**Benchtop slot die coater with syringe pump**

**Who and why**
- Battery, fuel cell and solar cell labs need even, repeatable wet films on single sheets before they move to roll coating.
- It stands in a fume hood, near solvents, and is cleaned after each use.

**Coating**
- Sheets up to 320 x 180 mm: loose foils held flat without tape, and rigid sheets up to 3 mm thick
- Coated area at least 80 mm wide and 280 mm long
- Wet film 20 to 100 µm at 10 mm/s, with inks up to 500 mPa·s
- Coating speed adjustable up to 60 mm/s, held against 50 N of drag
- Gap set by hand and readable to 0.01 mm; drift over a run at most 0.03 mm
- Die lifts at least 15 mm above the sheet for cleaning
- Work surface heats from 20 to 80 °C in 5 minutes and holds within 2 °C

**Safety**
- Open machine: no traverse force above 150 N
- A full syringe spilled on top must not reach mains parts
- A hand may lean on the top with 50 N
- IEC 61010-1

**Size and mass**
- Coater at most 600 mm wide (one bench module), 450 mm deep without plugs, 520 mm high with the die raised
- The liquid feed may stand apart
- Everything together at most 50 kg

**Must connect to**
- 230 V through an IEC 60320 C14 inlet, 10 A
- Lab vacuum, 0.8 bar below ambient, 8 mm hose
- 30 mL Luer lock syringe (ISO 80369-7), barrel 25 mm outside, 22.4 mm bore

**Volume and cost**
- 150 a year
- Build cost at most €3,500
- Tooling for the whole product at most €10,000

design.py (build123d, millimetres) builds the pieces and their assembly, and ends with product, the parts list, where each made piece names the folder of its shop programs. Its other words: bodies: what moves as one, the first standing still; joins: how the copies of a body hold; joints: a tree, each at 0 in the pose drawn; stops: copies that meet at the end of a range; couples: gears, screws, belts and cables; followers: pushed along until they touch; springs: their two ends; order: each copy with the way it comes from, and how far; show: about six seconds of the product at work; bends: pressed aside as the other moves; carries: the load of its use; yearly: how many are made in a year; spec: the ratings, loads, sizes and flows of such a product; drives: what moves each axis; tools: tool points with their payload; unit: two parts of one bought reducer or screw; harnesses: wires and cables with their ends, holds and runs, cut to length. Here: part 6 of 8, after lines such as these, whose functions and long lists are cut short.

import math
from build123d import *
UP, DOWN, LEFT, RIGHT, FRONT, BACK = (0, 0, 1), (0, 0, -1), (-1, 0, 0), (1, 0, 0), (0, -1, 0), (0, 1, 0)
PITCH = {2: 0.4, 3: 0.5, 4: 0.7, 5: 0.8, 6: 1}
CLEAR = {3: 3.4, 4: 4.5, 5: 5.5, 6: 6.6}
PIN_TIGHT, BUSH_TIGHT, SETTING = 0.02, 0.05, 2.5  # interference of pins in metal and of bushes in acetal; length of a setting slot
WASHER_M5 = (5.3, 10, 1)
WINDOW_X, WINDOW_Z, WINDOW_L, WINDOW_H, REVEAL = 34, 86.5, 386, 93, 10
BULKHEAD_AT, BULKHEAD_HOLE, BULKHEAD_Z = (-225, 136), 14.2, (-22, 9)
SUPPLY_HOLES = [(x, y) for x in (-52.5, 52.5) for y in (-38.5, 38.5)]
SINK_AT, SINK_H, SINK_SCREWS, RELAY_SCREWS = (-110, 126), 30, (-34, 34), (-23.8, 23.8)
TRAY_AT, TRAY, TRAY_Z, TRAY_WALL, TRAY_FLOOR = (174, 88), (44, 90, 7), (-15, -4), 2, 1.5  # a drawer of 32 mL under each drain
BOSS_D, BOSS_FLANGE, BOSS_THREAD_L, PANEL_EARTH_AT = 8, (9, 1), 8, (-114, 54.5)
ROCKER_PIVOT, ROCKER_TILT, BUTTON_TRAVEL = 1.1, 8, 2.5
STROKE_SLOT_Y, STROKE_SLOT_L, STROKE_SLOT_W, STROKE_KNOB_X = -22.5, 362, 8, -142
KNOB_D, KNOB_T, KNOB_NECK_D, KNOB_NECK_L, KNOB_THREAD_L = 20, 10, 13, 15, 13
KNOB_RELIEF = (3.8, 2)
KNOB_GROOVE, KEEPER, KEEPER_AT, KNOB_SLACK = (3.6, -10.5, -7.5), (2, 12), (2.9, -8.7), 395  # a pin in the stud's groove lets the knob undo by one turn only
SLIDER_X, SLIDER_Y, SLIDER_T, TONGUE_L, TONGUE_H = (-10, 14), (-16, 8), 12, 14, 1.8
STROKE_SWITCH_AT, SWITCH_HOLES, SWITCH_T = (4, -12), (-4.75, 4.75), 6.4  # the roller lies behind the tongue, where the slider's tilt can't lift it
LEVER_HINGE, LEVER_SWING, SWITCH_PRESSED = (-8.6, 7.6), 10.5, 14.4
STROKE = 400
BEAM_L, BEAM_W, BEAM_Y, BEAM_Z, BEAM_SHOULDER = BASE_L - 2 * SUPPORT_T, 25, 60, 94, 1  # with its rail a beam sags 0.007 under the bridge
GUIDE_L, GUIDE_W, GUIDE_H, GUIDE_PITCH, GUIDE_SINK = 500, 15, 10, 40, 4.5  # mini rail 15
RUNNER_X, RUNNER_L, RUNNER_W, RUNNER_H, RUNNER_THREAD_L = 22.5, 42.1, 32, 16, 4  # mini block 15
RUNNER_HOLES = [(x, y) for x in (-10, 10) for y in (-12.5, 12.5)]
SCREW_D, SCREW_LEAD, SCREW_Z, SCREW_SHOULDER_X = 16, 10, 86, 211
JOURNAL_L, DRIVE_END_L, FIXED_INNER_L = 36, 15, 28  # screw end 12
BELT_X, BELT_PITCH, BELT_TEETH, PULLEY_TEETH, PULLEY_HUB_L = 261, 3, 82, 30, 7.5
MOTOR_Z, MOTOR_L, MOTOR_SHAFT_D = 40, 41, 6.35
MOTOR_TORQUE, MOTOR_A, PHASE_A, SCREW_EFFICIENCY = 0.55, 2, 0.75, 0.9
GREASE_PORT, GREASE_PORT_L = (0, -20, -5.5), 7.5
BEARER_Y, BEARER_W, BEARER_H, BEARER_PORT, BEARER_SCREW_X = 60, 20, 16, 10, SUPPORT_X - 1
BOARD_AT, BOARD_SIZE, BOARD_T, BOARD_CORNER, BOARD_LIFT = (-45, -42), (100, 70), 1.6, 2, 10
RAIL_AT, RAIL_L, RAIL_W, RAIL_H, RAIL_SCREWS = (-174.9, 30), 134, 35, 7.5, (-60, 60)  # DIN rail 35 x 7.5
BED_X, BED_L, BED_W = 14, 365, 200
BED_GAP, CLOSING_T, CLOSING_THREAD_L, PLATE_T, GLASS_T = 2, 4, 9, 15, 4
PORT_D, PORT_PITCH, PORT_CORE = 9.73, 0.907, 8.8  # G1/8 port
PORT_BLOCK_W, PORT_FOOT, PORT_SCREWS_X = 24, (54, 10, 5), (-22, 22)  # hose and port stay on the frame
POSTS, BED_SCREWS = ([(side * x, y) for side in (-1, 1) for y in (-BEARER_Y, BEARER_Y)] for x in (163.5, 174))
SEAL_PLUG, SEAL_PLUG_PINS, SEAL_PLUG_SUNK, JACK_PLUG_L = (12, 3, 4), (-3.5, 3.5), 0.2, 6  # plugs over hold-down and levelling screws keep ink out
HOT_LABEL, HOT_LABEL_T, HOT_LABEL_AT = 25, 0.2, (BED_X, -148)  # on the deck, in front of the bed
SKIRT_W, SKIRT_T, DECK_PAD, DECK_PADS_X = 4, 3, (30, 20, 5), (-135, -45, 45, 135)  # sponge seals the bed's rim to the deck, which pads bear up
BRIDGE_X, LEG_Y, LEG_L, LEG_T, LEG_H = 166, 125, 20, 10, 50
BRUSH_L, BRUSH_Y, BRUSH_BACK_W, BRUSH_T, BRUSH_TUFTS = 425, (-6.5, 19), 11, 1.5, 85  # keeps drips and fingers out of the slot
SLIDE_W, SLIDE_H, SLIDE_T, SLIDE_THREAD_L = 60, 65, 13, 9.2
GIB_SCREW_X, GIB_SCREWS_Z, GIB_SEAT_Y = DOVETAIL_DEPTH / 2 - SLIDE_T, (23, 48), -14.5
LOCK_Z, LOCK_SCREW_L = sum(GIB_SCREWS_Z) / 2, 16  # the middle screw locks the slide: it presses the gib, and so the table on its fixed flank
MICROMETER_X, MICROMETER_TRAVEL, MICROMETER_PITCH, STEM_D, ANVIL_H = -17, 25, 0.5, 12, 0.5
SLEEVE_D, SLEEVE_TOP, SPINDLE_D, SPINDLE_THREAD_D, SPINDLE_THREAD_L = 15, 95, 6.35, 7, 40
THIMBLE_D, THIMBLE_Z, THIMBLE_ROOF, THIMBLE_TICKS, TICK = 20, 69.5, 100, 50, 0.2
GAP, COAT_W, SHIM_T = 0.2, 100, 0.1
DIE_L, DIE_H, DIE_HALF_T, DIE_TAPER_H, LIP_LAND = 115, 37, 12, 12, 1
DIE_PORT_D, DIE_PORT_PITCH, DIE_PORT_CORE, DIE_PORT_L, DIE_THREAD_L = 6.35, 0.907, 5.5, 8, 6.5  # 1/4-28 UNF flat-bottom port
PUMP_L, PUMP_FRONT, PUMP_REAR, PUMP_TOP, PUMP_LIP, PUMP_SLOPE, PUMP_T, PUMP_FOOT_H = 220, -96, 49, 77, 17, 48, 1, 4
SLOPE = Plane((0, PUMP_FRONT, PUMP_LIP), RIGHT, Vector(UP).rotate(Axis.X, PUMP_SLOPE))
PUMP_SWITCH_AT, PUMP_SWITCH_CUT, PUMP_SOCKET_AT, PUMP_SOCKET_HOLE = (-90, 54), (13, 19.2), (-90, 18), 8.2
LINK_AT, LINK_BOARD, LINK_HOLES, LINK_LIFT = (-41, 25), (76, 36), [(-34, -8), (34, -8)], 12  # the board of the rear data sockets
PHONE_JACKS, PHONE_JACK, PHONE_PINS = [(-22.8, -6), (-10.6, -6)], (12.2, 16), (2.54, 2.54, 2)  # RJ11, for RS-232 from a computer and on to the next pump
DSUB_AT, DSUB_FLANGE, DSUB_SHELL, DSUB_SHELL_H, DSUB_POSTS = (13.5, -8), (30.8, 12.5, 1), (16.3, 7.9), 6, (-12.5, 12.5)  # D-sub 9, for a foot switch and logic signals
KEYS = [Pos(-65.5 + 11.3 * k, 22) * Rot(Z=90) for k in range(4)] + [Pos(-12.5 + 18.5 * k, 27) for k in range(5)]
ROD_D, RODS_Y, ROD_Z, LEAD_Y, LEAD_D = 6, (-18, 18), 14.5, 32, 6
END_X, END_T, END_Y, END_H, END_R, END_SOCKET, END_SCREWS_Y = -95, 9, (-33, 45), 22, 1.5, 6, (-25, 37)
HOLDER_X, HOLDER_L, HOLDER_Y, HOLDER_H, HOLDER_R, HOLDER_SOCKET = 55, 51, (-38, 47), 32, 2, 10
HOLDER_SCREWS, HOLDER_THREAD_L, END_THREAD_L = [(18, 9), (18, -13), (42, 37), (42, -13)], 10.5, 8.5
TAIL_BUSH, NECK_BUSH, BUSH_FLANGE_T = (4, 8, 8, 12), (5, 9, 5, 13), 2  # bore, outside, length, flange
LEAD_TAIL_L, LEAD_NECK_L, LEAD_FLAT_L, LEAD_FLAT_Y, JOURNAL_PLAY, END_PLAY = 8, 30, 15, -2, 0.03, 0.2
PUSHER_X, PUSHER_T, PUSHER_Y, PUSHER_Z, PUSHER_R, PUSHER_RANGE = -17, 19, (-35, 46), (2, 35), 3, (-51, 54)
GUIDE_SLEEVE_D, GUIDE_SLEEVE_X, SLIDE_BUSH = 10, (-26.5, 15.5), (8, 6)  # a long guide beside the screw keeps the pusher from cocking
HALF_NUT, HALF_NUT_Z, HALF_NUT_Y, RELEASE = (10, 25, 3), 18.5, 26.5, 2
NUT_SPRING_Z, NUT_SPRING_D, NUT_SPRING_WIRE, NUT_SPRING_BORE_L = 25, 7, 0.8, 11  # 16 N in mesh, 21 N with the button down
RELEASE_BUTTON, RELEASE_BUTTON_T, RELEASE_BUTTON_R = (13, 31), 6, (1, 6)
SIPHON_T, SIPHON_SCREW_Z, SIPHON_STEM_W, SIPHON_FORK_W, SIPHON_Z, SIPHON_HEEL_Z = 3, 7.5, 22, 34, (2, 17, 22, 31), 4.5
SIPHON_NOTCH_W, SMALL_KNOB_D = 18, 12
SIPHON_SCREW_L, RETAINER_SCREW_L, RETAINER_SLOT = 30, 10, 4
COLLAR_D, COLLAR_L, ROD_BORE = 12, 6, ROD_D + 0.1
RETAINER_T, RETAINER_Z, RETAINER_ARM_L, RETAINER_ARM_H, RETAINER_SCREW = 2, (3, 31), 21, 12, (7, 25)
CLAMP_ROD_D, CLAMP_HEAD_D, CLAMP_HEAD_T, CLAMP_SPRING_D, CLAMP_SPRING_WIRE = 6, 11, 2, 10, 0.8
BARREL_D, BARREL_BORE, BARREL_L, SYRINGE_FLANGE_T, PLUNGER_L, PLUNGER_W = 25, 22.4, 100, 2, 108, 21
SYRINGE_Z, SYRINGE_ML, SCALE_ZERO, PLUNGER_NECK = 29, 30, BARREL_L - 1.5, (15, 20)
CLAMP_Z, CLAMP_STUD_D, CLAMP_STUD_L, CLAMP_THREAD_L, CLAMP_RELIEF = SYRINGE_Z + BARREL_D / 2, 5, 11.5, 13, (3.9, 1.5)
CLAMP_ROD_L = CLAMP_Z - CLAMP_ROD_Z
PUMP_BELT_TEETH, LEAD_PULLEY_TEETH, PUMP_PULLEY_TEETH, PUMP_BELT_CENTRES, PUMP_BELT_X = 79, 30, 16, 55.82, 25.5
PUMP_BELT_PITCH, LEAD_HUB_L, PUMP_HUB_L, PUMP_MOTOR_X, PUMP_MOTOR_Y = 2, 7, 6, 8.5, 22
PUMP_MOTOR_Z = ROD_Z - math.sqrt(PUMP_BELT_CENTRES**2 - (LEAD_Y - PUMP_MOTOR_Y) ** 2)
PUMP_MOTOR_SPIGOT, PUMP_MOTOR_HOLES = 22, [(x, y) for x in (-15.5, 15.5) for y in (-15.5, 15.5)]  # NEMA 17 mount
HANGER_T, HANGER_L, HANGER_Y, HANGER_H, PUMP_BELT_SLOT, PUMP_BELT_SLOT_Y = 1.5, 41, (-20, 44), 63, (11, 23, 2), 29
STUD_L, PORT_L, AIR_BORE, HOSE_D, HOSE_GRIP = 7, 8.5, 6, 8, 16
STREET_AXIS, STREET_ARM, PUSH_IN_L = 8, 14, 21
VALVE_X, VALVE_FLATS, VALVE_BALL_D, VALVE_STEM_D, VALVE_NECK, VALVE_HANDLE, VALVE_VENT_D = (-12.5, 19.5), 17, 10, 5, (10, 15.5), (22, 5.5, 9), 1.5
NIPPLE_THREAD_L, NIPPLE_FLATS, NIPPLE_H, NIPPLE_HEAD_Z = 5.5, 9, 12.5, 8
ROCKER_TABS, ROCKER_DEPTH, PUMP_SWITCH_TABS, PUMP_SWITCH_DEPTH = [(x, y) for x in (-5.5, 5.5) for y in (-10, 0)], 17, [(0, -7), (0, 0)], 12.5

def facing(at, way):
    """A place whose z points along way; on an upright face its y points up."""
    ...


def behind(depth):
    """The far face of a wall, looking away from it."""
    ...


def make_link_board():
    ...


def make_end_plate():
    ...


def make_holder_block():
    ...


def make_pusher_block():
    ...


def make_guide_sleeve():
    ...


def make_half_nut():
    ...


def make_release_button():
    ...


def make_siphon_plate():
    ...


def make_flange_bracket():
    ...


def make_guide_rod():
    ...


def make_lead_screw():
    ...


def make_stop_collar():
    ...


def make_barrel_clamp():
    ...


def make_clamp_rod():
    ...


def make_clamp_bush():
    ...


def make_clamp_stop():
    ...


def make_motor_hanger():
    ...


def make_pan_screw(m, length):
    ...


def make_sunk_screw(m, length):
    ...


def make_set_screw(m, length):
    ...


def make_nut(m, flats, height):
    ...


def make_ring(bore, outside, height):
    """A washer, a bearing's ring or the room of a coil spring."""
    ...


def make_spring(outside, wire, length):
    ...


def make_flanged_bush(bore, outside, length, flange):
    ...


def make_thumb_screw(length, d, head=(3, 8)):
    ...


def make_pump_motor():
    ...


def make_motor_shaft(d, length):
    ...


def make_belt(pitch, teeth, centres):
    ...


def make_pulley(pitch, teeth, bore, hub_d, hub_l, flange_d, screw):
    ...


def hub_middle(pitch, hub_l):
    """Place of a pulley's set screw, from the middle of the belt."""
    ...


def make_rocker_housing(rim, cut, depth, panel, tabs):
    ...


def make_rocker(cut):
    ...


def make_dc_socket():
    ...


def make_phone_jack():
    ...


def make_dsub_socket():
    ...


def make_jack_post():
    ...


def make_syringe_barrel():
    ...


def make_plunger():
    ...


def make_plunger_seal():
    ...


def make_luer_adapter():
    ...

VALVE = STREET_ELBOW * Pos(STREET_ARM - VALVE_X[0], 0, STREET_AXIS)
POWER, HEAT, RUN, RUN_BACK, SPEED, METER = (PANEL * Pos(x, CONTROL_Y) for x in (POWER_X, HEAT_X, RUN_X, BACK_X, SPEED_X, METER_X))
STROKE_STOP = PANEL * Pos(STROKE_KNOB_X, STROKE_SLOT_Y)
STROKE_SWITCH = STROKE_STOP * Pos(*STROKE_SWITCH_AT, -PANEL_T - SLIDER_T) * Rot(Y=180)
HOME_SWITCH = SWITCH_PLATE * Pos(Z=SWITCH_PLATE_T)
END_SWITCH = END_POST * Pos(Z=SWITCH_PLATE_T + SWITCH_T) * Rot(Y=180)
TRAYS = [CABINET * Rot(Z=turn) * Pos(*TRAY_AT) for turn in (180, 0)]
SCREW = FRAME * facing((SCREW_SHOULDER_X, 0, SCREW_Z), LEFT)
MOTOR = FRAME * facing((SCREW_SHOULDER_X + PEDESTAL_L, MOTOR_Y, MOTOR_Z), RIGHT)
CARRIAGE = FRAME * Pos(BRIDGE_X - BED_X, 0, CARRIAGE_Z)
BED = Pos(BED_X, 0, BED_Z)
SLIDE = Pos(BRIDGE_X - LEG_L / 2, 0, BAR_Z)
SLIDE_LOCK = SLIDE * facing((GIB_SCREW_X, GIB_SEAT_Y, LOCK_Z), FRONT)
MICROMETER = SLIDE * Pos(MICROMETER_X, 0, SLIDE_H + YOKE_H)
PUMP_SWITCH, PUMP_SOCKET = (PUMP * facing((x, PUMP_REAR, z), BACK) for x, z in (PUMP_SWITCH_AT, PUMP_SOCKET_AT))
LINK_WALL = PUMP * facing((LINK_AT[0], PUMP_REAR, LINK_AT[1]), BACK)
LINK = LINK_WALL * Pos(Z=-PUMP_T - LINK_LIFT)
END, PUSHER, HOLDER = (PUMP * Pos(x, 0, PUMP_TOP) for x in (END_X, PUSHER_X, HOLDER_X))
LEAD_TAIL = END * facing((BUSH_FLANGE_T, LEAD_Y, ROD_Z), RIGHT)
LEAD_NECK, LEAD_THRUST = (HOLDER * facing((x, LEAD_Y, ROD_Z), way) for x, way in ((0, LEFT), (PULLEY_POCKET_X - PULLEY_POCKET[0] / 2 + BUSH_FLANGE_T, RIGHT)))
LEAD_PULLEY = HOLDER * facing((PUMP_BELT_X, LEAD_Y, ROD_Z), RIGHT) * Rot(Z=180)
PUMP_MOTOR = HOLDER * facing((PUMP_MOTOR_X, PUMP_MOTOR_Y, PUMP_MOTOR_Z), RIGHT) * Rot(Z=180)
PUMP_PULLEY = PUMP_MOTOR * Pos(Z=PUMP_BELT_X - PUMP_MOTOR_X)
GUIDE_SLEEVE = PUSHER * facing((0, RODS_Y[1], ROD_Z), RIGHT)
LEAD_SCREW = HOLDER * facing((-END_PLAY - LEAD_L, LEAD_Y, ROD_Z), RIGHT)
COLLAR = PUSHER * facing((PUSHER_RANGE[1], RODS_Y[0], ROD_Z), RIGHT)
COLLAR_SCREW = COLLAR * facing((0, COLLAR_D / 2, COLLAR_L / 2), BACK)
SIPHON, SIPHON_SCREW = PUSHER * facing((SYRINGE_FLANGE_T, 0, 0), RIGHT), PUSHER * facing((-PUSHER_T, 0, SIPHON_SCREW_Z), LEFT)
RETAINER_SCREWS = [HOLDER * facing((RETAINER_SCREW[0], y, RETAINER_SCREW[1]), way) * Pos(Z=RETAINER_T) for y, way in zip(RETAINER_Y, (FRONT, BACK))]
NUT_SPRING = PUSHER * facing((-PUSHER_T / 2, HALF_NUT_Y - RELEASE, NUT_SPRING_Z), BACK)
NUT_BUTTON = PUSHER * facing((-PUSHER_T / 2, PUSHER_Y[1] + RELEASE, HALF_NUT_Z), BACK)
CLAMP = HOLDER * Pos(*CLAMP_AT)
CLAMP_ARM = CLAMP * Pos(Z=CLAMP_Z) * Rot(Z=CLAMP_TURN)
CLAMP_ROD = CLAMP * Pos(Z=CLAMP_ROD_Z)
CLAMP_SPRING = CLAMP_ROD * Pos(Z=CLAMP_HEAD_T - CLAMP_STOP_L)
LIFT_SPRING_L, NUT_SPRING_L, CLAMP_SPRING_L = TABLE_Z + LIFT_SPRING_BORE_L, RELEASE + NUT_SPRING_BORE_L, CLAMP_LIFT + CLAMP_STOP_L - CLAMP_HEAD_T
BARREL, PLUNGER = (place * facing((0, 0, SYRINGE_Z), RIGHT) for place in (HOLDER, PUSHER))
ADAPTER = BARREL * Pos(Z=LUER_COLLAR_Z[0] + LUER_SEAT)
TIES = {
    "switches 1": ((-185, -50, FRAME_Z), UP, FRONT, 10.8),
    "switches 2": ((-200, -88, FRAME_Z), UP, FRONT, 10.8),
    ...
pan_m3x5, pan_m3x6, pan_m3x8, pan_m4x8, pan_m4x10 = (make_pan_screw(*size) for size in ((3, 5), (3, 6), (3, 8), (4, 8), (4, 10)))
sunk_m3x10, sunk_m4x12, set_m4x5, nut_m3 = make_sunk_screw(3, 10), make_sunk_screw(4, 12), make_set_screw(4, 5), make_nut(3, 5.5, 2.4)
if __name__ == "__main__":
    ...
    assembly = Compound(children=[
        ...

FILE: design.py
        PUMP_SWITCH * make_rocker_housing((15, 21), PUMP_SWITCH_CUT, PUMP_SWITCH_DEPTH, PUMP_T, PUMP_SWITCH_TABS),  # Pump switch-1
        PUMP_SWITCH * Pos(Z=ROCKER_PIVOT) * Rot(X=-ROCKER_TILT) * make_rocker(PUMP_SWITCH_CUT),  # Pump rocker-1
        PUMP_SOCKET * make_dc_socket(),  # Pump socket-1
        PUMP_SOCKET * behind(PUMP_T) * make_nut(8, 11, 2),  # Socket nut-1
        LINK * Pos(Z=-BOARD_T) * make_link_board(),  # Link board-1
        *[LINK * Pos(x, y) * make_phone_jack() for x, y in PHONE_JACKS],  # Serial socket
        LINK * Pos(*DSUB_AT) * make_dsub_socket(),  # Logic socket-1
        *[LINK_WALL * Pos(*DSUB_AT) * Pos(X=x) * make_jack_post() for x in DSUB_POSTS],  # Jack post
        *[LINK * Pos(x, y) * make_nut(3, 5.5, LINK_LIFT) for x, y in LINK_HOLES],  # Link board pillar
        *[place * Pos(x, y) * side * pan_m3x6 for place, side in ((LINK, behind(BOARD_T)), (LINK_WALL, Pos())) for x, y in LINK_HOLES],  # Link board screw
        END * make_end_plate(),  # End plate-1
        *[END * Pos(-END_T / 2, y) * behind(PUMP_T) * pan_m3x8 for y in END_SCREWS_Y],  # End plate screw
        HOLDER * make_holder_block(),  # Holder block-1
        *[HOLDER * Pos(x, y) * behind(PUMP_T + HANGER_T) * make_pan_screw(4, 12) for x, y in HOLDER_SCREWS],  # Holder screw
        *[END * facing((0, y, ROD_Z), RIGHT) * make_guide_rod() for y in RODS_Y],  # Guide rod
        LEAD_TAIL * make_flanged_bush(*TAIL_BUSH),  # Tail bush-1
        *[place * make_flanged_bush(*NECK_BUSH) for place in (LEAD_NECK, LEAD_THRUST)],  # Neck bush
        LEAD_THRUST * make_ring(*WASHER_M5),  # Thrust washer-1
        LEAD_SCREW * make_lead_screw(),  # Lead screw-1
        LEAD_PULLEY * make_pulley(PUMP_BELT_PITCH, LEAD_PULLEY_TEETH, 5, 16, LEAD_HUB_L, 22, 4),  # Lead screw pulley-1
        LEAD_PULLEY * facing((0, 7, hub_middle(PUMP_BELT_PITCH, LEAD_HUB_L)), BACK) * set_m4x5,  # Pulley set screw-3
        HOLDER * Pos(PUMP_MOTOR_X, 0, -PUMP_T) * make_motor_hanger(),  # Motor hanger-1
        PUMP_MOTOR * make_pump_motor(),  # Pump motor-1
        PUMP_MOTOR * make_motor_shaft(5, 24),  # Pump motor shaft-1
        *[PUMP_MOTOR * Pos(x, y, HANGER_T) * pan_m3x5 for x, y in PUMP_MOTOR_HOLES],  # Pump motor screw
        PUMP_PULLEY * make_pulley(PUMP_BELT_PITCH, PUMP_PULLEY_TEETH, 5, 13, PUMP_HUB_L, 13, 3),  # Pump motor pulley-1
        PUMP_PULLEY * facing((0, 6, hub_middle(PUMP_BELT_PITCH, PUMP_HUB_L)), BACK) * make_set_screw(3, 4),  # Pump pulley set screw-1
        LEAD_PULLEY * Rot(Z=math.degrees(math.atan2(ROD_Z - PUMP_MOTOR_Z, LEAD_Y - PUMP_MOTOR_Y))) * make_belt(PUMP_BELT_PITCH, (LEAD_PULLEY_TEETH, PUMP_PULLEY_TEETH), PUMP_BELT_CENTRES),  # Pump belt-1
        PUSHER * make_pusher_block(),  # Pusher block-1
        GUIDE_SLEEVE * make_guide_sleeve(),  # Guide sleeve-1
        *[GUIDE_SLEEVE * Pos(Z=x) * make_ring(ROD_D + JOURNAL_PLAY, SLIDE_BUSH[0] + PIN_TIGHT, SLIDE_BUSH[1]) for x in (GUIDE_SLEEVE_X[0], GUIDE_SLEEVE_X[1] - SLIDE_BUSH[1])],  # Slide bush
        PUSHER * Pos(-PUSHER_T / 2, HALF_NUT_Y, HALF_NUT_Z) * make_half_nut(),  # Half nut-1
        NUT_SPRING * make_spring(NUT_SPRING_D, NUT_SPRING_WIRE, NUT_SPRING_L),  # Half nut spring-1
        NUT_BUTTON * make_release_button(),  # Release button-1
        NUT_BUTTON * Pos(0, NUT_SPRING_Z - HALF_NUT_Z, RELEASE_BUTTON_T) * make_sunk_screw(3, 12),  # Release button screw-1
        SIPHON * make_siphon_plate(),  # Siphon plate-1
        SIPHON_SCREW * make_thumb_screw(SIPHON_SCREW_L, SMALL_KNOB_D),  # Siphon plate screw-1
        COLLAR * make_stop_collar(),  # Stop collar-1
        COLLAR_SCREW * make_set_screw(3, 3),  # Collar set screw-1
        HOLDER * make_flange_bracket(),  # Flange bracket-1
        *[place * make_thumb_screw(RETAINER_SCREW_L, SMALL_KNOB_D, (1.5, 5)) for place in RETAINER_SCREWS],  # Flange bracket screw
        CLAMP * make_clamp_bush(),  # Clamp bush-1
        CLAMP_ROD * make_clamp_rod(),  # Clamp rod-1
        CLAMP_ROD * make_clamp_stop(),  # Clamp stop-1
        CLAMP_SPRING * make_spring(CLAMP_SPRING_D, CLAMP_SPRING_WIRE, CLAMP_SPRING_L),  # Clamp spring-1
        CLAMP_ARM * make_barrel_clamp(),  # Barrel clamp-1
        BARREL * make_syringe_barrel(),  # Syringe barrel-1
        PLUNGER * make_plunger(),  # Syringe plunger-1
        PLUNGER * Pos(Z=PLUNGER_L) * make_plunger_seal(),  # Plunger seal-1
        ADAPTER * make_luer_adapter(),  # Luer adapter-1
    ])


# The product

SHEET, ALUMINIUM, ACETAL, FREE_STAINLESS, STAINLESS = "steel DC01", "aluminium 6061-T6", "acetal (POM)", "stainless steel 303", "stainless steel 304"
BEIGE, BLUE, RED, BLACK_ANODISED, BLACK, STEEL = "#c4ad87 paint", "#8ccbea paint", "#d8433a paint", "#151515 anodised aluminium", "black plastic", "stainless steel"
TRAVERSE_RANGE = [BED_X - BRIDGE_X - STROKE / 2, BED_X - BRIDGE_X + STROKE / 2]
INSIDE_SLOPE = tuple(-SLOPE.z_dir)
GAP_RANGE = [-GAP - GLASS_T, MICROMETER_TRAVEL - GAP - GLASS_T]  # from the face of the vacuum plate, on which foils are sucked down
COLLAR_RANGE = [-PUSHER_RANGE[1], HOLDER_X - SYRINGE_FLANGE_T - RETAINER_T - PUSHER_X - PUSHER_RANGE[1] - COLLAR_L]
STOP_RANGE = [side * (STROKE_SLOT_L - TONGUE_L) / 2 - STROKE_KNOB_X for side in (-1, 1)]


def made(material, finish, *names, **more):
    return {name: {"folder": name.lower().replace(" ", "_"), "material": material, "finish": finish, **more} for name in names}


def standard(size, *names, **more):
    return {name: {"bought": size, **more} for name in names}


def unit(name, finish, material, grams, *threads, **more):
    return {"bought": name, "finish": finish, "material": material, "grams": grams, **({"threads": list(threads)} if threads else {}), **more}


def male(d, start, end, pitch=None):
    return {"male": True, "d": d, "pitch": pitch or PITCH[d], "from": [0, 0, start], "to": [0, 0, end]}


def female(d, at, way, depth, pitch=None):
    return {"male": False, "d": d, "pitch": pitch or PITCH[d], "from": xyz(Vector(at)), "to": xyz(Vector(at) + Vector(way) * depth)}


def gas_port(at, way):
    return female(PORT_D, at, way, PORT_L, PORT_PITCH)


def gas_stud(at, way):
    return {**female(PORT_D, at, way, STUD_L, PORT_PITCH), "male": True}


def xyz(vector):
    return [round(value, 4) for value in vector]


def point(place, *offset):
    return xyz((place * Pos(*offset)).position if offset else place.position)


def copies(name, count, first=1):
    return [f"{name}-{k}" for k in range(first, first + count)]


def one(*names):
    return [f"{name}-1" for name in names]


def put(names, way=None, travel=40):
    names = [names] if isinstance(names, str) else names
    return {"put": names, "from": xyz(Vector(way)), "travel": travel} if way else {"put": names}


def joint(name, kind, on, at, axis, span=None, **more):
    return {"name": name, "type": kind, "on": on, "moves": more.pop("moves", name), "at": at, "axis": list(axis), **({"range": span} if span else {}), **more}


def clamp_screw(name, on, place, m, engaged):
    """A screw that locks a setting, and can be turned right out."""
    return joint(name, "screw", on, point(place), xyz(place.z_axis.direction), [0, 360 * math.ceil(engaged / PITCH[m])], pitch=PITCH[m], comes_out=True)


def mounts(out, level):
    """The tie mounts on the face that looks that way, at that coordinate."""
    axis = [abs(part) for part in out].index(1)
    return [f"Tie mount-{k}" for k, (at, way, *_) in enumerate(TIES.values(), 1) if way == out and at[axis] == level]


def pulley(name, grams, pitch, hub_d, hub_l, bore, screw):
    return unit(name, "aluminium", "aluminium", grams, female(screw, (0, hub_d / 2, hub_middle(pitch, hub_l)), FRONT, (hub_d - bore) / 2))


def panel_nut(d, pitch, height, grams):
    return unit(f"panel nut M{d}x{pitch}", "nickel", "brass", grams, female(d, (0, 0), UP, height, pitch))


BALL_SCREW = f"ball screw and nut {SCREW_D} x {SCREW_LEAD}, thread 465 long, C7, 10.8 kN"
PROFILE_GUIDE = f"profile rail and two carriages, miniature 15, standard, {GUIDE_L} long, 4.61 kN"
FIXED_UNIT = "fixed bearing support BK12, paired angular contact bearings"
TRAVERSE_STEPPER = f"stepper motor NEMA 23, {MOTOR_L} long, {MOTOR_TORQUE} N m, {MOTOR_A} A"
PUMP_STEPPER = "stepper motor NEMA 17, 34 long, 0.26 N m, 0.4 A"
MICROMETER_HEAD = "digital micrometer head 0-25 mm, 0.5 mm a turn, stem 12"
RED_SWITCH, GREEN_SWITCH = (f"lit rocker switch 31 x 25, {colour}, 2-pole, 16 A, 230 V" for colour in ("red", "green"))
GREEN_BUTTON, YELLOW_BUTTON = (f"panel push button 16 mm, {colour}, momentary, 1 A, 24 V" for colour in ("green", "yellow"))
SMALL_SWITCH = "rocker switch 21 x 15, 1-pole, 10 A, 12 V"
POTENTIOMETER = "potentiometer 10k, 24 mm, shaft 6"
ROLLER_SWITCH = "subminiature microswitch, roller lever, 5 A 250 V"
PID = "PID temperature controller 48 x 48, draw-out, type K input, SSR output, 230 V 3 W"
PANEL_METER = "LED panel meter 79 x 43, 3 digits, 5 V 0.3 W"
TACTILE_SWITCH = "tactile switch 6 x 6 x 8, 50 mA 12 V"
CARTRIDGE = "cartridge heater 8 x 180, 230 V 350 W, flanged, potted leads"
THERMOSTAT = "bimetal thermal cut-out 130 C, 10 A 250 V, ceramic body, 4.8 tabs"
LCD = "LCD glass 48 x 22, 4 digits, 3 V"
SYRINGE = f"syringe {SYRINGE_ML} mL, Luer lock"
APPLIANCE_INLET = "mains inlet IEC 60320 C14, 230 V 10 A, with fuse T8 A, screw flange, 6.3 tabs"
POWER_UNIT = "enclosed power supply 230 V to 24 V 4.5 A, 108 W"
MICROSTEPPER = f"microstep driver 20-50 V, fixed at {PHASE_A} A a phase by a soldered resistor"
GREY_TERMINAL, BLUE_TERMINAL = (f"rail terminal 4 mm2 32 A, {colour}" for colour in ("grey", "blue"))
EARTH_TERMINAL = "rail earth terminal 4 mm2, green-yellow, its foot bonded to the rail"
TWO_WAYS, THREE_WAYS = (f"plug-in bridge for rail terminals, {ways} ways, 32 A" for ways in (2, 3))
BALL_VALVE = "vented mini ball valve G1/8, male to female, T handle, PTFE seats, vacuum to 15 bar"
DRAG_CHAIN = "drag chain 5 x 5 inside, R 18, travel 350, with end brackets"
PROBE_CONNECTOR = "miniature connector pair, type K contacts, screw terminals"
HOT_SIGN = f"self-adhesive polyester label {HOT_LABEL} x {HOT_LABEL}, hot surface, IEC 60417-5041"

PIECES = {
    **made(SHEET, BEIGE, "Tub", "Cabinet side", "Window reveal", "Service cover", "Side cleat", "Tray cradle"),
    **made(STAINLESS, STEEL, "Gutter", "Gutter strap", "Drain spigot", "Drain outlet"),
    **made("HDPE", BLACK, "Drip tray"),
    **made(SHEET, BLUE, "Deck", "Deck bracket"),
    **made(SHEET, "#4b4c4b paint", "Control panel"),
    **made(SHEET, RED, "Pump base", "Pump cover"),
    **made(SHEET, "zinc steel", "Trip dog", "Motor hanger", "Wire duct"),
    **made(SHEET, "black paint", "Flange bracket"),
    **made(SHEET, "black paint", "Siphon plate", threads=[female(4, (0, SIPHON_SCREW_Z), UP, SIPHON_T)]),
    **made("mild steel S235", "zinc steel", "Base plate", "Bearer", "Nut bar", "Rail beam"),
    **made(ALUMINIUM, "aluminium", "Idle support", "Drive support", "Pedestal", "Motor plate", "Carriage", "Nut housing", "Switch plate", "End switch post"),
    **made(ALUMINIUM, "aluminium", "Closing plate", "Lead cover", "Bridge leg", "Bar end", "Crossbar", "Upright"),
    **made(ALUMINIUM, "aluminium", "Vacuum plate", threads=[female(SEAL_PLUG[0], (x, y, PLATE_T), DOWN, SEAL_PLUG[2], 1) for x, y in BED_SCREWS]),
    **made(ALUMINIUM, "aluminium", "Bed plug", threads=[male(SEAL_PLUG[0], 0, -SEAL_PLUG[1], 1)]),
    **made(ALUMINIUM, "aluminium", "Port block", threads=[gas_port((-PORT_BLOCK_W / 2, 0, BEARER_H / 2), RIGHT)]),
    **made(ALUMINIUM, BLACK_ANODISED, "Slide base", "Slide table", "Spring seat", "Micrometer bracket", "Die bracket", "Guide sleeve"),
    **made(ALUMINIUM, BLACK_ANODISED, "Stroke slider", threads=[female(5, (0, 0, TONGUE_H), DOWN, SLIDER_T + TONGUE_H)]),
    **made(FREE_STAINLESS, STEEL, "Stroke knob", threads=[male(5, -KNOB_RELIEF[1], KNOB_GROOVE[2]), male(5, KNOB_GROOVE[1], -KNOB_THREAD_L)]),
    **made(FREE_STAINLESS, STEEL, "Guide rod", "Stop collar", "Lead screw"),
    **made(FREE_STAINLESS, STEEL, "Clamp rod", threads=[male(CLAMP_STUD_D, end + way * CLAMP_RELIEF[1], end + way * CLAMP_STUD_L) for end, way in ((0, -1), (CLAMP_ROD_L, 1))]),
    **made(FREE_STAINLESS, STEEL, "Clamp stop", threads=[female(CLAMP_STUD_D, (0, 0), DOWN, CLAMP_THREAD_L)]),
    **made("stainless steel 316", STEEL, "Die back half", "Die shim"),
    **made("stainless steel 316", STEEL, "Die feed half", threads=[female(DIE_PORT_D, (-DIE_HALF_T / 2, 0, DIE_H), DOWN, DIE_THREAD_L, DIE_PORT_PITCH)]),
    **made(STAINLESS, STEEL, "Glass clip", flexible=True),
    **made("brass C360", "brass", "Gib", "Half nut", "Clamp bush"),
    **made("foam", "red rubber", "Cover gasket"),
    **made("spring steel", "steel", "Lift spring", "Half nut spring", "Clamp spring"),
    **made("PEEK", "#b9a583 plastic", "Bed post"),
    **made("borosilicate glass 3.3", "clear", "Glass plate"),
    **made(ACETAL, BLACK, "End plate", "Holder block", "Pusher block"),
    **made(ACETAL, BLACK, "Barrel clamp", threads=[female(CLAMP_STUD_D, (0, 0), UP, CLAMP_THREAD_L)]),
    **made(ACETAL, "white plastic", "Release button"),
    **made("PET", "#f4605f plastic", "Keypad overlay"),
    **made("PET", "clear", "Window film"),
    **made("ABS", "#a9a595 plastic", "Key cap"),
    **made("FR4", "green plastic", "Control board", "Pump board", "Link board"),
    **standard("ISO4762 M2x10", "Switch screw", "Probe socket screw"),
    **standard("ISO4762 M3x12", "Guide rail screw", "Runner screw"),
    **standard("ISO4762 M3x16", "Slide lock screw", finish=STEEL),
    **standard("ISO4762 M4x16", "Die bracket screw", finish=STEEL),
    **standard("ISO4762 M4x20", "Die screw", "Port block screw", finish=STEEL),
    **standard("ISO4762 M4x25", "Leg screw", finish=STEEL),
    **standard("ISO4762 M5x8", "Thermometer well plug", finish="blackened steel"),
    **standard("ISO4762 M5x10", "Traverse motor screw"),
    **standard("ISO4762 M5x16", "Support screw", "Carriage screw", "Beam screw"),
    **standard("ISO4762 M5x20", "Nut flange screw", "Upright screw", finish=STEEL),
    **standard("ISO4762 M5x30", "Crossbar screw", "Bed screw", finish=STEEL),
    **standard("ISO4762 M5x35", "Die mounting screw", finish=STEEL),
    **standard("ISO4762 M5x40", "Motor plate screw"),
    **standard("ISO4762 M6x16", "Pedestal screw"),
    **standard("ISO4762 M6x45", "Bearing unit screw"),
    **standard("ISO7380 M3x6", "Dog screw", "Clip screw", "Case screw", finish=STEEL),
    **standard("ISO7380 M3x8", "Strap screw"),
    **standard("ISO7380 M3x10", "Micrometer bracket screw", finish="blackened steel"),
    **standard("ISO7380 M3x30", "Bar end screw", finish=STEEL),
    **standard("ISO7380 M4x8", "Deck screw", "Service cover screw", "Duct screw", finish="blackened steel"),
    **standard("ISO7380 M6x12", "Floor screw"),
    **standard("ISO7380 M6x16", "Foot screw"),
    **standard("ISO7045 M3x5", "Supply screw", "Pump motor screw"),
    **standard("ISO7045 M3x6", "Control board screw", "Pump board screw", "Link board screw"),
    **standard("ISO7045 M3x8", "End plate screw", "End post screw", "Heater flange screw"),
    **standard("ISO7045 M3x12", "Cut-out screw"),
    **standard("ISO7045 M4x8", "Panel screw", "Rail screw"),
    **standard("ISO7045 M4x10", "Sink screw", "Relay screw", "Switch plate screw", "Driver screw"),
    **standard("ISO7045 M4x12", "Holder screw", "Bed earth screw", "Loom clip screw"),
    **standard("ISO4017 M4x8", "Side screw"),
    **standard("ISO10642 M3x8", "Chain screw"),
    **standard("ISO10642 M3x10", "Inlet screw", "Seat screw", finish="blackened steel"),
    **standard("ISO10642 M3x12", "Release button screw"),
    **standard("ISO10642 M3x25", "Lead cover screw", finish=STEEL),
    **standard("ISO10642 M4x12", "Closing screw"),
    **standard("ISO10642 M4x16", "Slide base screw", finish=STEEL),
    **standard("ISO10642 M5x25", "Bearer screw"),
    **standard("ISO4026 M3x3", "Collar set screw"),
    **standard("ISO4026 M3x4", "Pump pulley set screw"),
    **standard("ISO4026 M3x6", "Knob set screw"),
    **standard("ISO4026 M3x8", "Tilt screw"),
    **standard("ISO4026 M3x20", "Gib screw", finish=STEEL),
    **standard("ISO4026 M4x5", "Pulley set screw"),
    **standard("ISO4026 M4x6", "Stem set screw"),
    **standard("ISO4026 M6x6", "Levelling plug", finish=STEEL),
    **standard("ISO4026 M6x12", "Levelling screw", finish=STEEL),
    **standard("ISO4032 M3", "Inlet nut", "Chain nut", "Gib nut", finish=STEEL),
    **standard("ISO4032 M4", "Earth nut"),
    **standard("ISO7089 M5", "Bed washer", "Thrust washer"),
    **standard("ISO2338 2x12", "Keeper pin"),
    **standard("ISO2338 3x20", "Die dowel"),
    **standard("ISO2338 4x8", "Anvil"),
    **standard("ISO2338 4x12", "Crossbar pin", "Die locating pin", "Tilt pin"),
    **standard("ISO2338 6x35", "Spring guide pin"),
    **standard("CLINCH M3", "Case nut"),
    **standard("CLINCH M4", "Deck nut", "Service cover nut", "Side nut"),
    **standard("CLINCH M6", "Foot nut"),
    **standard("STANDOFF M3x8", "Pump board standoff"),
    **standard("STUD M4x16", "Earth stud"),
    **standard("STUD M4x10", "Deck earth stud", "Panel earth stud"),
    **standard("FOOT 12x4", "Pump foot", finish="black rubber"),
    **standard("JACK 5.5x2.1", "Pump socket"),
    **standard("BEARING 6000", "Floating bearing inner ring", "Floating bearing outer ring"),
    "Weld boss": unit("tapped weld boss M4, 8 x 10", "steel", "steel", 3.2, female(4, (0, 0, REVEAL), DOWN, BOSS_THREAD_L)),

    "Foot": unit("rubber foot 48 x 20, screw M6", "black rubber", "rubber", 40),
    "Heater grommet": unit("silicone sleeve grommet, hole 8, bore 6", "black rubber", "silicone", 0.2),
    "Probe grommet": unit("slit silicone grommet, hole 10, bore 4", "#c9d6dc plastic", "silicone", 0.6),
    "Bed skirt": unit(f"self-adhesive silicone foam strip {SKIRT_W} x {SKIRT_T}, closed cell, 200 C", "black rubber", "silicone foam", 4),
    "Deck pad": unit("self-adhesive silicone foam pad 30 x 20 x 5", "black rubber", "foam", 0.8),
    "Hot label": unit(HOT_SIGN, "#f2c318 plastic", "PET", 0.17),
    "Hot symbol": unit(HOT_SIGN, BLACK, "PET", 0.02),
    "Slot brush": unit(f"flat self-adhesive strip brush, bristles 14.5, {BRUSH_L} long", BLACK, "PA6", 12, flexible=True),
    "Buffer": unit("rubber buffer 12 x 8, stud M4x6", "black rubber", "rubber", 3, male(4, 0, -6)),
    "Board pillar": unit("hexagon standoff M3 x 10, male and female", "brass", "brass", 2.2, male(3, 0, -6), female(3, (0, 0, BOARD_LIFT), DOWN, 6)),
    "Disc spring": unit("disc spring DIN 2093 A, 10 x 5.2 x 0.5, 325 N", "blackened steel", "spring steel", 0.22, flexible=True),
    "Circlip": unit("external circlip DIN 471 10 x 1", "blackened steel", "spring steel", 0.4, flexible=True),
    "Guide rail": unit(PROFILE_GUIDE, "ground steel", "steel", 530),
    "Runner block": unit(PROFILE_GUIDE, "ground steel", "steel", 59, *[female(3, (x, y, RUNNER_H), DOWN, RUNNER_THREAD_L) for x, y in RUNNER_HOLES]),
    "Ball screw": unit(BALL_SCREW, "steel", "steel", 720, male(12, -22, -JOURNAL_L, 1)),
    "Ball nut": unit(BALL_SCREW, "steel", "steel", 241, female(6, GREASE_PORT, BACK, GREASE_PORT_L)),
    "Grease nipple": unit("grease nipple M6, DIN 71412 C, 90 degrees", "zinc steel", "zinc steel", 8.3, male(6, -NIPPLE_THREAD_L, 0)),
    **dict.fromkeys(("Support dowel", "Beam dowel"), unit("hardened dowel pin 6 m6 x 24, steel, ISO 8734", "ground steel", "hardened steel, 60 HRC", 5.3)),
    "Fixed bearing unit": unit(FIXED_UNIT, "blackened steel", "steel", 361),
    "Fixed bearing inner rings": unit(FIXED_UNIT, "steel", "steel", 39),
    "Bearing lock nut": unit("bearing lock nut M12x1", "blackened steel", "steel", 10, female(12, (0, 0), UP, JOURNAL_L - FIXED_INNER_L, 1)),
    "Traverse motor": unit(TRAVERSE_STEPPER, "black paint", "steel", 460),
    "Traverse motor shaft": unit(TRAVERSE_STEPPER, "steel", "steel", 10),
    "Pump motor": unit(PUMP_STEPPER, "black paint", "steel", 213, *[female(3, at, DOWN, 4.5) for at in PUMP_MOTOR_HOLES]),
    "Pump motor shaft": unit(PUMP_STEPPER, "steel", "steel", 7),
    "Screw pulley": pulley("timing pulley HTD 3M, 30 teeth, belt 9, bore 10", 22, BELT_PITCH, 20, PULLEY_HUB_L, 10, 4),
    "Motor pulley": pulley(f"timing pulley HTD 3M, 30 teeth, belt 9, bore {MOTOR_SHAFT_D}", 25, BELT_PITCH, 20, PULLEY_HUB_L, MOTOR_SHAFT_D, 4),
    "Lead screw pulley": pulley("timing pulley GT2, 30 teeth, belt 6, bore 5", 8.4, PUMP_BELT_PITCH, 16, LEAD_HUB_L, 5, 4),
    "Pump motor pulley": pulley("timing pulley GT2, 16 teeth, belt 6, bore 5", 3.3, PUMP_BELT_PITCH, 13, PUMP_HUB_L, 5, 3),
    "Traverse belt": unit(f"timing belt HTD 3M, {BELT_TEETH * BELT_PITCH} long, 9 wide", "black rubber", "rubber", 6, flexible=True),
    "Pump belt": unit(f"timing belt GT2, {PUMP_BELT_TEETH * PUMP_BELT_PITCH} long, 6 wide", "black rubber", "rubber", 1.3, flexible=True),
    "Tail bush": unit("flanged plain bush 4 x 8 x 8, nylon with MoS2", BLACK, "PA6", 0.5),
    "Neck bush": unit("flanged sintered bronze bush 5 x 9 x 5", "bronze", "sintered bronze", 2.4),
    "Slide bush": unit("wrapped composite bush 6 x 8 x 6, PTFE lined", "steel", "steel", 1),
    "Micrometer head": unit(MICROMETER_HEAD, STEEL, "steel", 115, female(SPINDLE_THREAD_D, (0, 0, SLEEVE_TOP), DOWN, SPINDLE_THREAD_L + 2, MICROMETER_PITCH)),
    "Micrometer readout": unit(MICROMETER_HEAD, "#5c5850 plastic", "ABS", 35),
    "Readout window": unit(MICROMETER_HEAD, "#9aa085 plastic", "PC", 0.5),
    "Micrometer spindle": unit(MICROMETER_HEAD, "#232323 paint", "steel", 80, male(SPINDLE_THREAD_D, THIMBLE_ROOF, THIMBLE_ROOF - SPINDLE_THREAD_L, MICROMETER_PITCH)),
    "Siphon plate screw": unit(f"knurled thumb screw M4x{SIPHON_SCREW_L}", BLACK, "steel", 5, male(4, 0, -SIPHON_SCREW_L)),
    "Flange bracket screw": unit(f"knurled thumb screw M4x{RETAINER_SCREW_L}", BLACK, "steel", 3, male(4, 0, -RETAINER_SCREW_L)),
    "Power switch": unit(RED_SWITCH, BLACK, "PA6", 11),
    "Power rocker": unit(RED_SWITCH, "#e8262d plastic", "PC", 4),
    "Heat switch": unit(GREEN_SWITCH, BLACK, "PA6", 11),
    "Heat rocker": unit(GREEN_SWITCH, "#1f7a35 plastic", "PC", 4),
    "Pump switch": unit(SMALL_SWITCH, BLACK, "PA6", 3),
    "Pump rocker": unit(SMALL_SWITCH, "#e8262d plastic", "PA6", 1),
    "Run button": unit(GREEN_BUTTON, "#14261c plastic", "PA6", 7, male(16, 0, -15, 1)),
    "Run cap": unit(GREEN_BUTTON, "#1d5c3f plastic", "PC", 1),
    "Return button": unit(YELLOW_BUTTON, "#6b4410 plastic", "PA6", 7, male(16, 0, -15, 1)),
    "Return cap": unit(YELLOW_BUTTON, "#d9a422 plastic", "PC", 1),
    "Button nut": panel_nut(16, 1, 3, 2.8),
    "Potentiometer": unit(POTENTIOMETER, "zinc steel", "steel", 15, male(8, 0, 8, 0.75)),
    "Potentiometer shaft": unit(POTENTIOMETER, "aluminium", "aluminium", 3),
    "Potentiometer nut": panel_nut(8, 0.75, 2.5, 1.2),
    "Speed knob": unit("fluted control knob 26 x 16, bore 6, set screw", BLACK, "ABS", 7, female(3, (0, -10, 9), BACK, 7)),
    "Speed meter": unit(PANEL_METER, "#857c69 plastic", "ABS", 42),
    "Meter window": unit(PANEL_METER, "#2a0a10 plastic", "PC", 2),
    "Meter display": unit(PANEL_METER, "#ff3560 plastic", "PC", 0.06),
    "Limit switch": unit(ROLLER_SWITCH, BLACK, "PBT-GF30", 1.6),
    "Switch lever": unit(ROLLER_SWITCH, STEEL, "stainless steel 304", 0.4),
    "Temperature controller": unit(PID, "#d8d2c4 plastic", "ABS", 70),
    "Controller sleeve": unit(PID, "#d8d2c4 plastic", "ABS", 30),
    "Controller face": unit(PID, "#33393a plastic", "PC", 3),
    "Actual value display": unit(PID, "#ff5a55 plastic", "PC", 0.03),
    "Set value display": unit(PID, "#4fc23a plastic", "PC", 0.02),
    "Controller clip": unit("panel mounting clip for a 48 x 48 instrument", "white plastic", "PA6", 5),
    "Heater lamp": unit("signal lamp 8 mm, amber, 230 V 0.3 W", "#3a2d16 plastic", "PC", 4, male(8, 0, -12, 0.75)),
    "Lamp nut": panel_nut(8, 0.75, 2, 0.6),
    "Socket nut": panel_nut(8, 1, 2, 0.9),
    "Mains inlet": unit(APPLIANCE_INLET, BLACK, "PA6", 13),
    "Inlet pin": unit(APPLIANCE_INLET, "nickel", "brass", 1.7),
    "Power supply": unit(POWER_UNIT, "aluminium", "aluminium", 285, *[female(3, at, UP, 3.5) for at in SUPPLY_HOLES]),
    "Supply terminal strip": unit(POWER_UNIT, BLACK, "PBT-GF30", 14),
    "Supply terminal": unit(POWER_UNIT, "nickel", "brass", 1.1),
    "Supply board": unit(POWER_UNIT, "green plastic", "FR4", 34),
    "Heat sink": unit("heat sink for a solid state relay, 80 x 46 x 30", "aluminium", "aluminium", 180, *[female(4, (x, 0), UP, 9) for x in SINK_SCREWS], *[female(4, (x, 0, SINK_H), DOWN, 9) for x in RELAY_SCREWS]),
    "Solid state relay": unit("solid state relay 25 A 230 V, input 3-32 V", BLACK, "PBT-GF30", 103),
    "Stepper driver": unit(MICROSTEPPER, "black paint", "aluminium", 187),
    "Driver terminal block": unit(MICROSTEPPER, "#3f9b5a plastic", "PA6", 3.7),
    "Driver terminal": unit(MICROSTEPPER, "nickel", "brass", 1.3),
    "Driver board": unit(MICROSTEPPER, "green plastic", "FR4", 20),
    "Mounting rail": unit(f"DIN rail 35 x 7.5, {RAIL_L} long", "zinc steel", "steel", 47),
    "Live terminal": unit(GREY_TERMINAL, "light grey plastic", "PA6-GF30 V0", 4.8),
    "Live terminal bar": unit(GREY_TERMINAL, "nickel", "brass", 4),
    "Neutral terminal": unit(BLUE_TERMINAL, "#2f6fd0 plastic", "PA6-GF30 V0", 4.8),
    "Neutral terminal bar": unit(BLUE_TERMINAL, "nickel", "brass", 4),
    "Earth terminal": unit(EARTH_TERMINAL, "#8fbf2a plastic", "PA6-GF30 V0", 4.5),
    "Earth terminal bar": unit(EARTH_TERMINAL, "nickel", "brass", 7.5),
    "Two-way bridge": unit(TWO_WAYS, "#c0281e plastic", "PA6-GF30 V0", 0.1),
    "Two-way comb": unit(TWO_WAYS, "copper", "copper", 2),
    "Three-way bridge": unit(THREE_WAYS, "#c0281e plastic", "PA6-GF30 V0", 0.15),
    "Three-way comb": unit(THREE_WAYS, "copper", "copper", 3),
    "Rail end stop": unit("screw end clamp for a 35 mm rail", "light grey plastic", "PA6-GF30 V0", 11),
    "Tie mount": unit("self-adhesive cable tie mount 19 x 19", "white plastic", "PA6", 0.9),
    "Toothed washer": unit("toothed lock washer DIN 6797 A 4.3", "zinc steel", "spring steel", 0.12),
    "Cover toothed washer": unit("toothed lock washer DIN 6797 A 3.2", "zinc steel", "spring steel", 0.05),
    "Cover spacer": unit("aluminium round spacer M3 x 15, plain, outside 6", "aluminium", "aluminium", 0.82),
    "Loom clip": unit("P-clip 4 mm, band 9 wide, silicone-lined steel, M4, 200 C", STEEL, "stainless steel 304", 1.6),
    "Drag chain": unit(DRAG_CHAIN, BLACK, "PA6-GF30", 10),
    "Chain bracket": unit(DRAG_CHAIN, BLACK, "PA6-GF30", 0.6),
    "Cartridge heater": unit(CARTRIDGE, STEEL, "stainless steel 304", 40),
    "Heater end plug": unit(CARTRIDGE, "white ceramic", "ceramic", 0.5),
    "Heater pin": unit(CARTRIDGE, "nickel", "nickel", 0.06),
    "Thermal cut-out": unit(THERMOSTAT, "white ceramic", "ceramic", 3),
    "Cut-out cap": unit(THERMOSTAT, "aluminium", "aluminium", 1.3),
    "Cut-out tab": unit(THERMOSTAT, "nickel", "brass", 0.4),
    "Thermocouple": unit("thermocouple type K, 3 x 50, swivel nut M6", STEEL, "stainless steel 304", 9, male(6, 0, -8)),
    "Probe plug": unit(PROBE_CONNECTOR, "#2f9b4a plastic", "PA6-GF30", 3.5),
    "Probe socket": unit(PROBE_CONNECTOR, "#2f9b4a plastic", "PA6-GF30", 3.5),
    "Key switch": unit(TACTILE_SWITCH, BLACK, "PA6", 0.25),
    "Key stem": unit(TACTILE_SWITCH, BLACK, "PA6", 0.06),
    "Pump display": unit(LCD, "#9aa085 plastic", "glass", 7),
    "Pump display segments": unit(LCD, "#2b3022 plastic", "glass", 0.1),
    "Pump LED": unit("LED 3 mm, red, 2 V 10 mA, on a spacer", "#a3231f plastic", "PC", 0.2),
    "Serial socket": unit("RJ11 board socket 6P4C, top entry", BLACK, "PBT-GF30", 2.2),
    "Logic socket": unit("D-sub 9 board socket, straight, high profile, M3 inserts", BLACK, "PBT-GF30", 8, *[female(3, (x, 0, LINK_LIFT), DOWN, 6) for x in DSUB_POSTS]),
    "Jack post": unit("D-sub jack post, M3 x 6 to 4-40 UNC", "nickel", "brass", 0.9, male(3, 0, -6)),
    "Link board pillar": unit(f"hexagon standoff M3 x {LINK_LIFT}, female", "brass", "brass", 2, female(3, (0, 0), UP, LINK_LIFT)),
    "Bed seal": unit("silicone O-ring 290 x 2", "red rubber", "silicone", 3.6),
    "Port ring": unit("silicone O-ring 10 x 4", "red rubber", "silicone", 0.7),
    "Vacuum bulkhead": unit("bulkhead fitting M14x1, push-in 8 to G1/8 female", "nickel", "brass", 28, male(14, 0, -18, 1), gas_port((0, 0, BULKHEAD_Z[1]), DOWN)),
    "Street elbow": unit("elbow G1/8, male to female", "nickel", "brass", 26, gas_stud((0, 0, 0), DOWN), gas_port((STREET_ARM, 0, STREET_AXIS), LEFT)),
    "Vacuum valve": unit(BALL_VALVE, "nickel", "brass", 45, gas_stud((VALVE_X[0], 0, 0), LEFT), gas_port((VALVE_X[1], 0, 0), LEFT)),
    "Valve handle": unit(BALL_VALVE, "black paint", "aluminium", 6),
    "Vacuum fitting": unit("push-in fitting G1/8 to 8, straight", "nickel", "brass", 14, gas_stud((0, 0, 0), DOWN)),
    "Bulkhead nut": panel_nut(14, 1, 4, 3.3),
    "Die fitting": unit("swivel tube elbow 45 degrees, 1/4-28 UNF flat bottom, tube 4.8", "white plastic", "PVDF", 1.5, male(DIE_PORT_D, 0, -5, DIE_PORT_PITCH)),
    "Luer adapter": unit("female Luer lock adapter, swivel elbow 45 degrees, tube 4.8", "white plastic", "PP", 1.5),
    "Syringe barrel": unit(SYRINGE, "clear", "PP", 11),
    "Syringe plunger": unit(SYRINGE, "white plastic", "PP", 8),
    "Plunger seal": unit(SYRINGE, "#5b5b58 plastic", "rubber", 3),
}

BODIES = {
    "frame": one("Tub"),
    "bridge": [
        *one("Carriage", "Nut housing", "Ball nut", "Grease nipple", "Trip dog", "Crossbar", "Upright", "Slide base", "Gib", "Spring seat", "Spring guide pin", "Lift spring", "Micrometer bracket", "Micrometer head", "Micrometer readout", "Readout window", "Stem set screw"),
        *copies("Runner block", 4), *copies("Runner screw", 16), *copies("Carriage screw", 4), *copies("Nut flange screw", 6), *copies("Dog screw", 2), *copies("Bridge leg", 2), *copies("Leg screw", 4),
        *copies("Bar end", 2), *copies("Bar end screw", 4), *copies("Crossbar screw", 2), *copies("Crossbar pin", 2), *copies("Upright screw", 2), *copies("Slide base screw", 4),
        *copies("Gib screw", 2), *copies("Gib nut", 2), *copies("Seat screw", 2), *copies("Micrometer bracket screw", 2),
    ],
    "ball screw": one("Ball screw", "Fixed bearing inner rings", "Bearing lock nut", "Floating bearing inner ring", "Circlip", "Screw pulley", "Pulley set screw"),
    "traverse rotor": [*one("Traverse motor shaft", "Motor pulley"), "Pulley set screw-2"],
    "die head": [
        *one("Slide table", "Anvil", "Die bracket", "Die back half", "Die shim", "Die feed half", "Die fitting"),
        *copies("Die bracket screw", 4), *copies("Tilt pin", 2), *copies("Tilt screw", 2), *copies("Die locating pin", 2), *copies("Die dowel", 2), *copies("Die screw", 8), *copies("Die mounting screw", 2),
    ],
    "micrometer": one("Micrometer spindle"),
    "slide lock": one("Slide lock screw"),
    "stroke stop": [*one("Stroke slider", "Keeper pin", "Limit switch", "Chain bracket"), *copies("Switch screw", 2), "Chain screw-2"],
    "stroke knob": one("Stroke knob"),
    "stroke lever": ["Switch lever-1"],
    "home lever": ["Switch lever-2"],
    "end lever": ["Switch lever-3"],
    "glass": one("Glass plate"),
    **{f"tray {k}": [f"Drip tray-{k}"] for k in (1, 2)},
    "power": one("Power rocker"),
    "heat": one("Heat rocker"),
    "run": one("Run cap"),
    "return": one("Return cap"),
    "speed": one("Potentiometer shaft", "Speed knob", "Knob set screw"),
    "vacuum": one("Valve handle"),
    "pusher": one("Pusher block", "Half nut spring", "Guide sleeve") + copies("Slide bush", 2),
    "siphon plate": one("Siphon plate", "Syringe plunger", "Plunger seal"),  # slackened, the plate leaves the plunger behind
    "siphon screw": one("Siphon plate screw"),
    "stop collar": one("Stop collar"),
    "collar screw": one("Collar set screw"),
    "flange bracket": one("Flange bracket"),
    **{f"bracket screw {k}": [f"Flange bracket screw-{k}"] for k in (1, 2)},
    "nut release": one("Half nut", "Release button", "Release button screw"),
    "lead screw": [*one("Lead screw", "Lead screw pulley"), "Pulley set screw-3"],
    "pump rotor": one("Pump motor shaft", "Pump motor pulley", "Pump pulley set screw"),
    "barrel clamp": one("Clamp rod", "Clamp stop", "Barrel clamp"),
    "pump power": one("Pump rocker"),
    **{f"key {k}": [f"Key stem-{k}", f"Key cap-{k}"] for k, _ in enumerate(KEYS, 1)},
}

JOINTS = [
    joint("traverse", "slide", "frame", point(CARRIAGE, 0, -BEAM_Y, GUIDE_H / 2 - RUNNER_H), RIGHT, TRAVERSE_RANGE, moves="bridge"),
    joint("ball screw", "hinge", "frame", point(SCREW), RIGHT),
    joint("traverse rotor", "hinge", "frame", point(MOTOR), RIGHT),
    clamp_screw("slide lock", "bridge", SLIDE_LOCK, 3, SLIDE_W / 2 + GIB_SEAT_Y),
    joint("micrometer", "screw", "bridge", point(MICROMETER), UP, [lift * 360 / MICROMETER_PITCH for lift in GAP_RANGE], pitch=MICROMETER_PITCH, after={"slide lock": 180}),
    joint("gap", "slide", "bridge", point(SLIDE, GIB_SCREW_X, 0, LOCK_Z), UP, GAP_RANGE, moves="die head"),
    joint("stroke stop", "slide", "frame", point(STROKE_STOP), RIGHT, STOP_RANGE, after={"stroke knob": 180}, holds_by=one("Stroke knob", "Control panel")),
    joint("stroke knob", "screw", "stroke stop", point(STROKE_STOP), FRONT, [0, KNOB_SLACK], pitch=PITCH[5]),
    joint("stroke lever", "hinge", "stroke stop", point(STROKE_SWITCH, *LEVER_HINGE, SWITCH_T / 2), FRONT, [0, LEVER_SWING]),
    joint("home lever", "hinge", "frame", point(HOME_SWITCH, *LEVER_HINGE, SWITCH_T / 2), BACK, [0, LEVER_SWING]),
    joint("end lever", "hinge", "frame", point(END_SWITCH, *LEVER_HINGE, SWITCH_T / 2), FRONT, [0, LEVER_SWING]),
    joint("glass", "slide", "frame", point(BED, 0, 0, PLATE_T), RIGHT, [0, BED_L], loose=True),  # drawn out from under its clips, it bares the suction holes
    *[joint(f"tray {k}", "slide", "frame", point(place, 0, 0, TRAY_Z[0]), way, [0, TRAY[1]], comes_out=True) for k, (place, way) in enumerate(zip(TRAYS, (FRONT, BACK)), 1)],
    joint("power", "hinge", "frame", point(POWER, 0, 0, ROCKER_PIVOT), RIGHT, [0, 2 * ROCKER_TILT]),
    joint("heat", "hinge", "frame", point(HEAT, 0, 0, ROCKER_PIVOT), LEFT, [0, 2 * ROCKER_TILT]),
    joint("run", "slide", "frame", point(RUN), BACK, [0, BUTTON_TRAVEL]),
    joint("return", "slide", "frame", point(RUN_BACK), BACK, [0, BUTTON_TRAVEL]),
    joint("speed", "hinge", "frame", point(SPEED), BACK, [-150, 150]),
    joint("vacuum", "hinge", "frame", point(VALVE), FRONT, [0, 90]),
    joint("pusher", "slide", "frame", point(PUSHER, 0, RODS_Y[0], ROD_Z), RIGHT, list(PUSHER_RANGE)),  # the stroke for the longest syringe; this one is full sooner
    joint("lead screw", "hinge", "frame", point(LEAD_TAIL), RIGHT),
    joint("pump rotor", "hinge", "frame", point(PUMP_MOTOR), RIGHT),
    joint("nut release", "slide", "pusher", point(NUT_BUTTON), FRONT, [0, RELEASE]),
    joint("siphon plate", "slide", "pusher", point(SIPHON_SCREW), RIGHT, [0, 4 * PITCH[4]], after={"siphon screw": 4 * 360}, holds_by=one("Siphon plate screw", "Pusher block")),
    clamp_screw("siphon screw", "siphon plate", SIPHON_SCREW, 4, SIPHON_SCREW_L - PUSHER_T - SYRINGE_FLANGE_T),
    joint("stop collar", "slide", "frame", point(COLLAR), RIGHT, COLLAR_RANGE, after={"collar screw": 180}, holds_by=["Collar set screw-1", "Guide rod-1"]),
    clamp_screw("collar screw", "stop collar", COLLAR_SCREW, 3, (COLLAR_D - ROD_D) / 2),
    joint("flange bracket", "slide", "frame", point(RETAINER_SCREWS[0]), LEFT, [0, RETAINER_SLOT + (CLEAR[4] - 4) / 2], after={"bracket screw 1": 180, "bracket screw 2": 180}, holds_by=one("Flange bracket screw", "Flange bracket")),
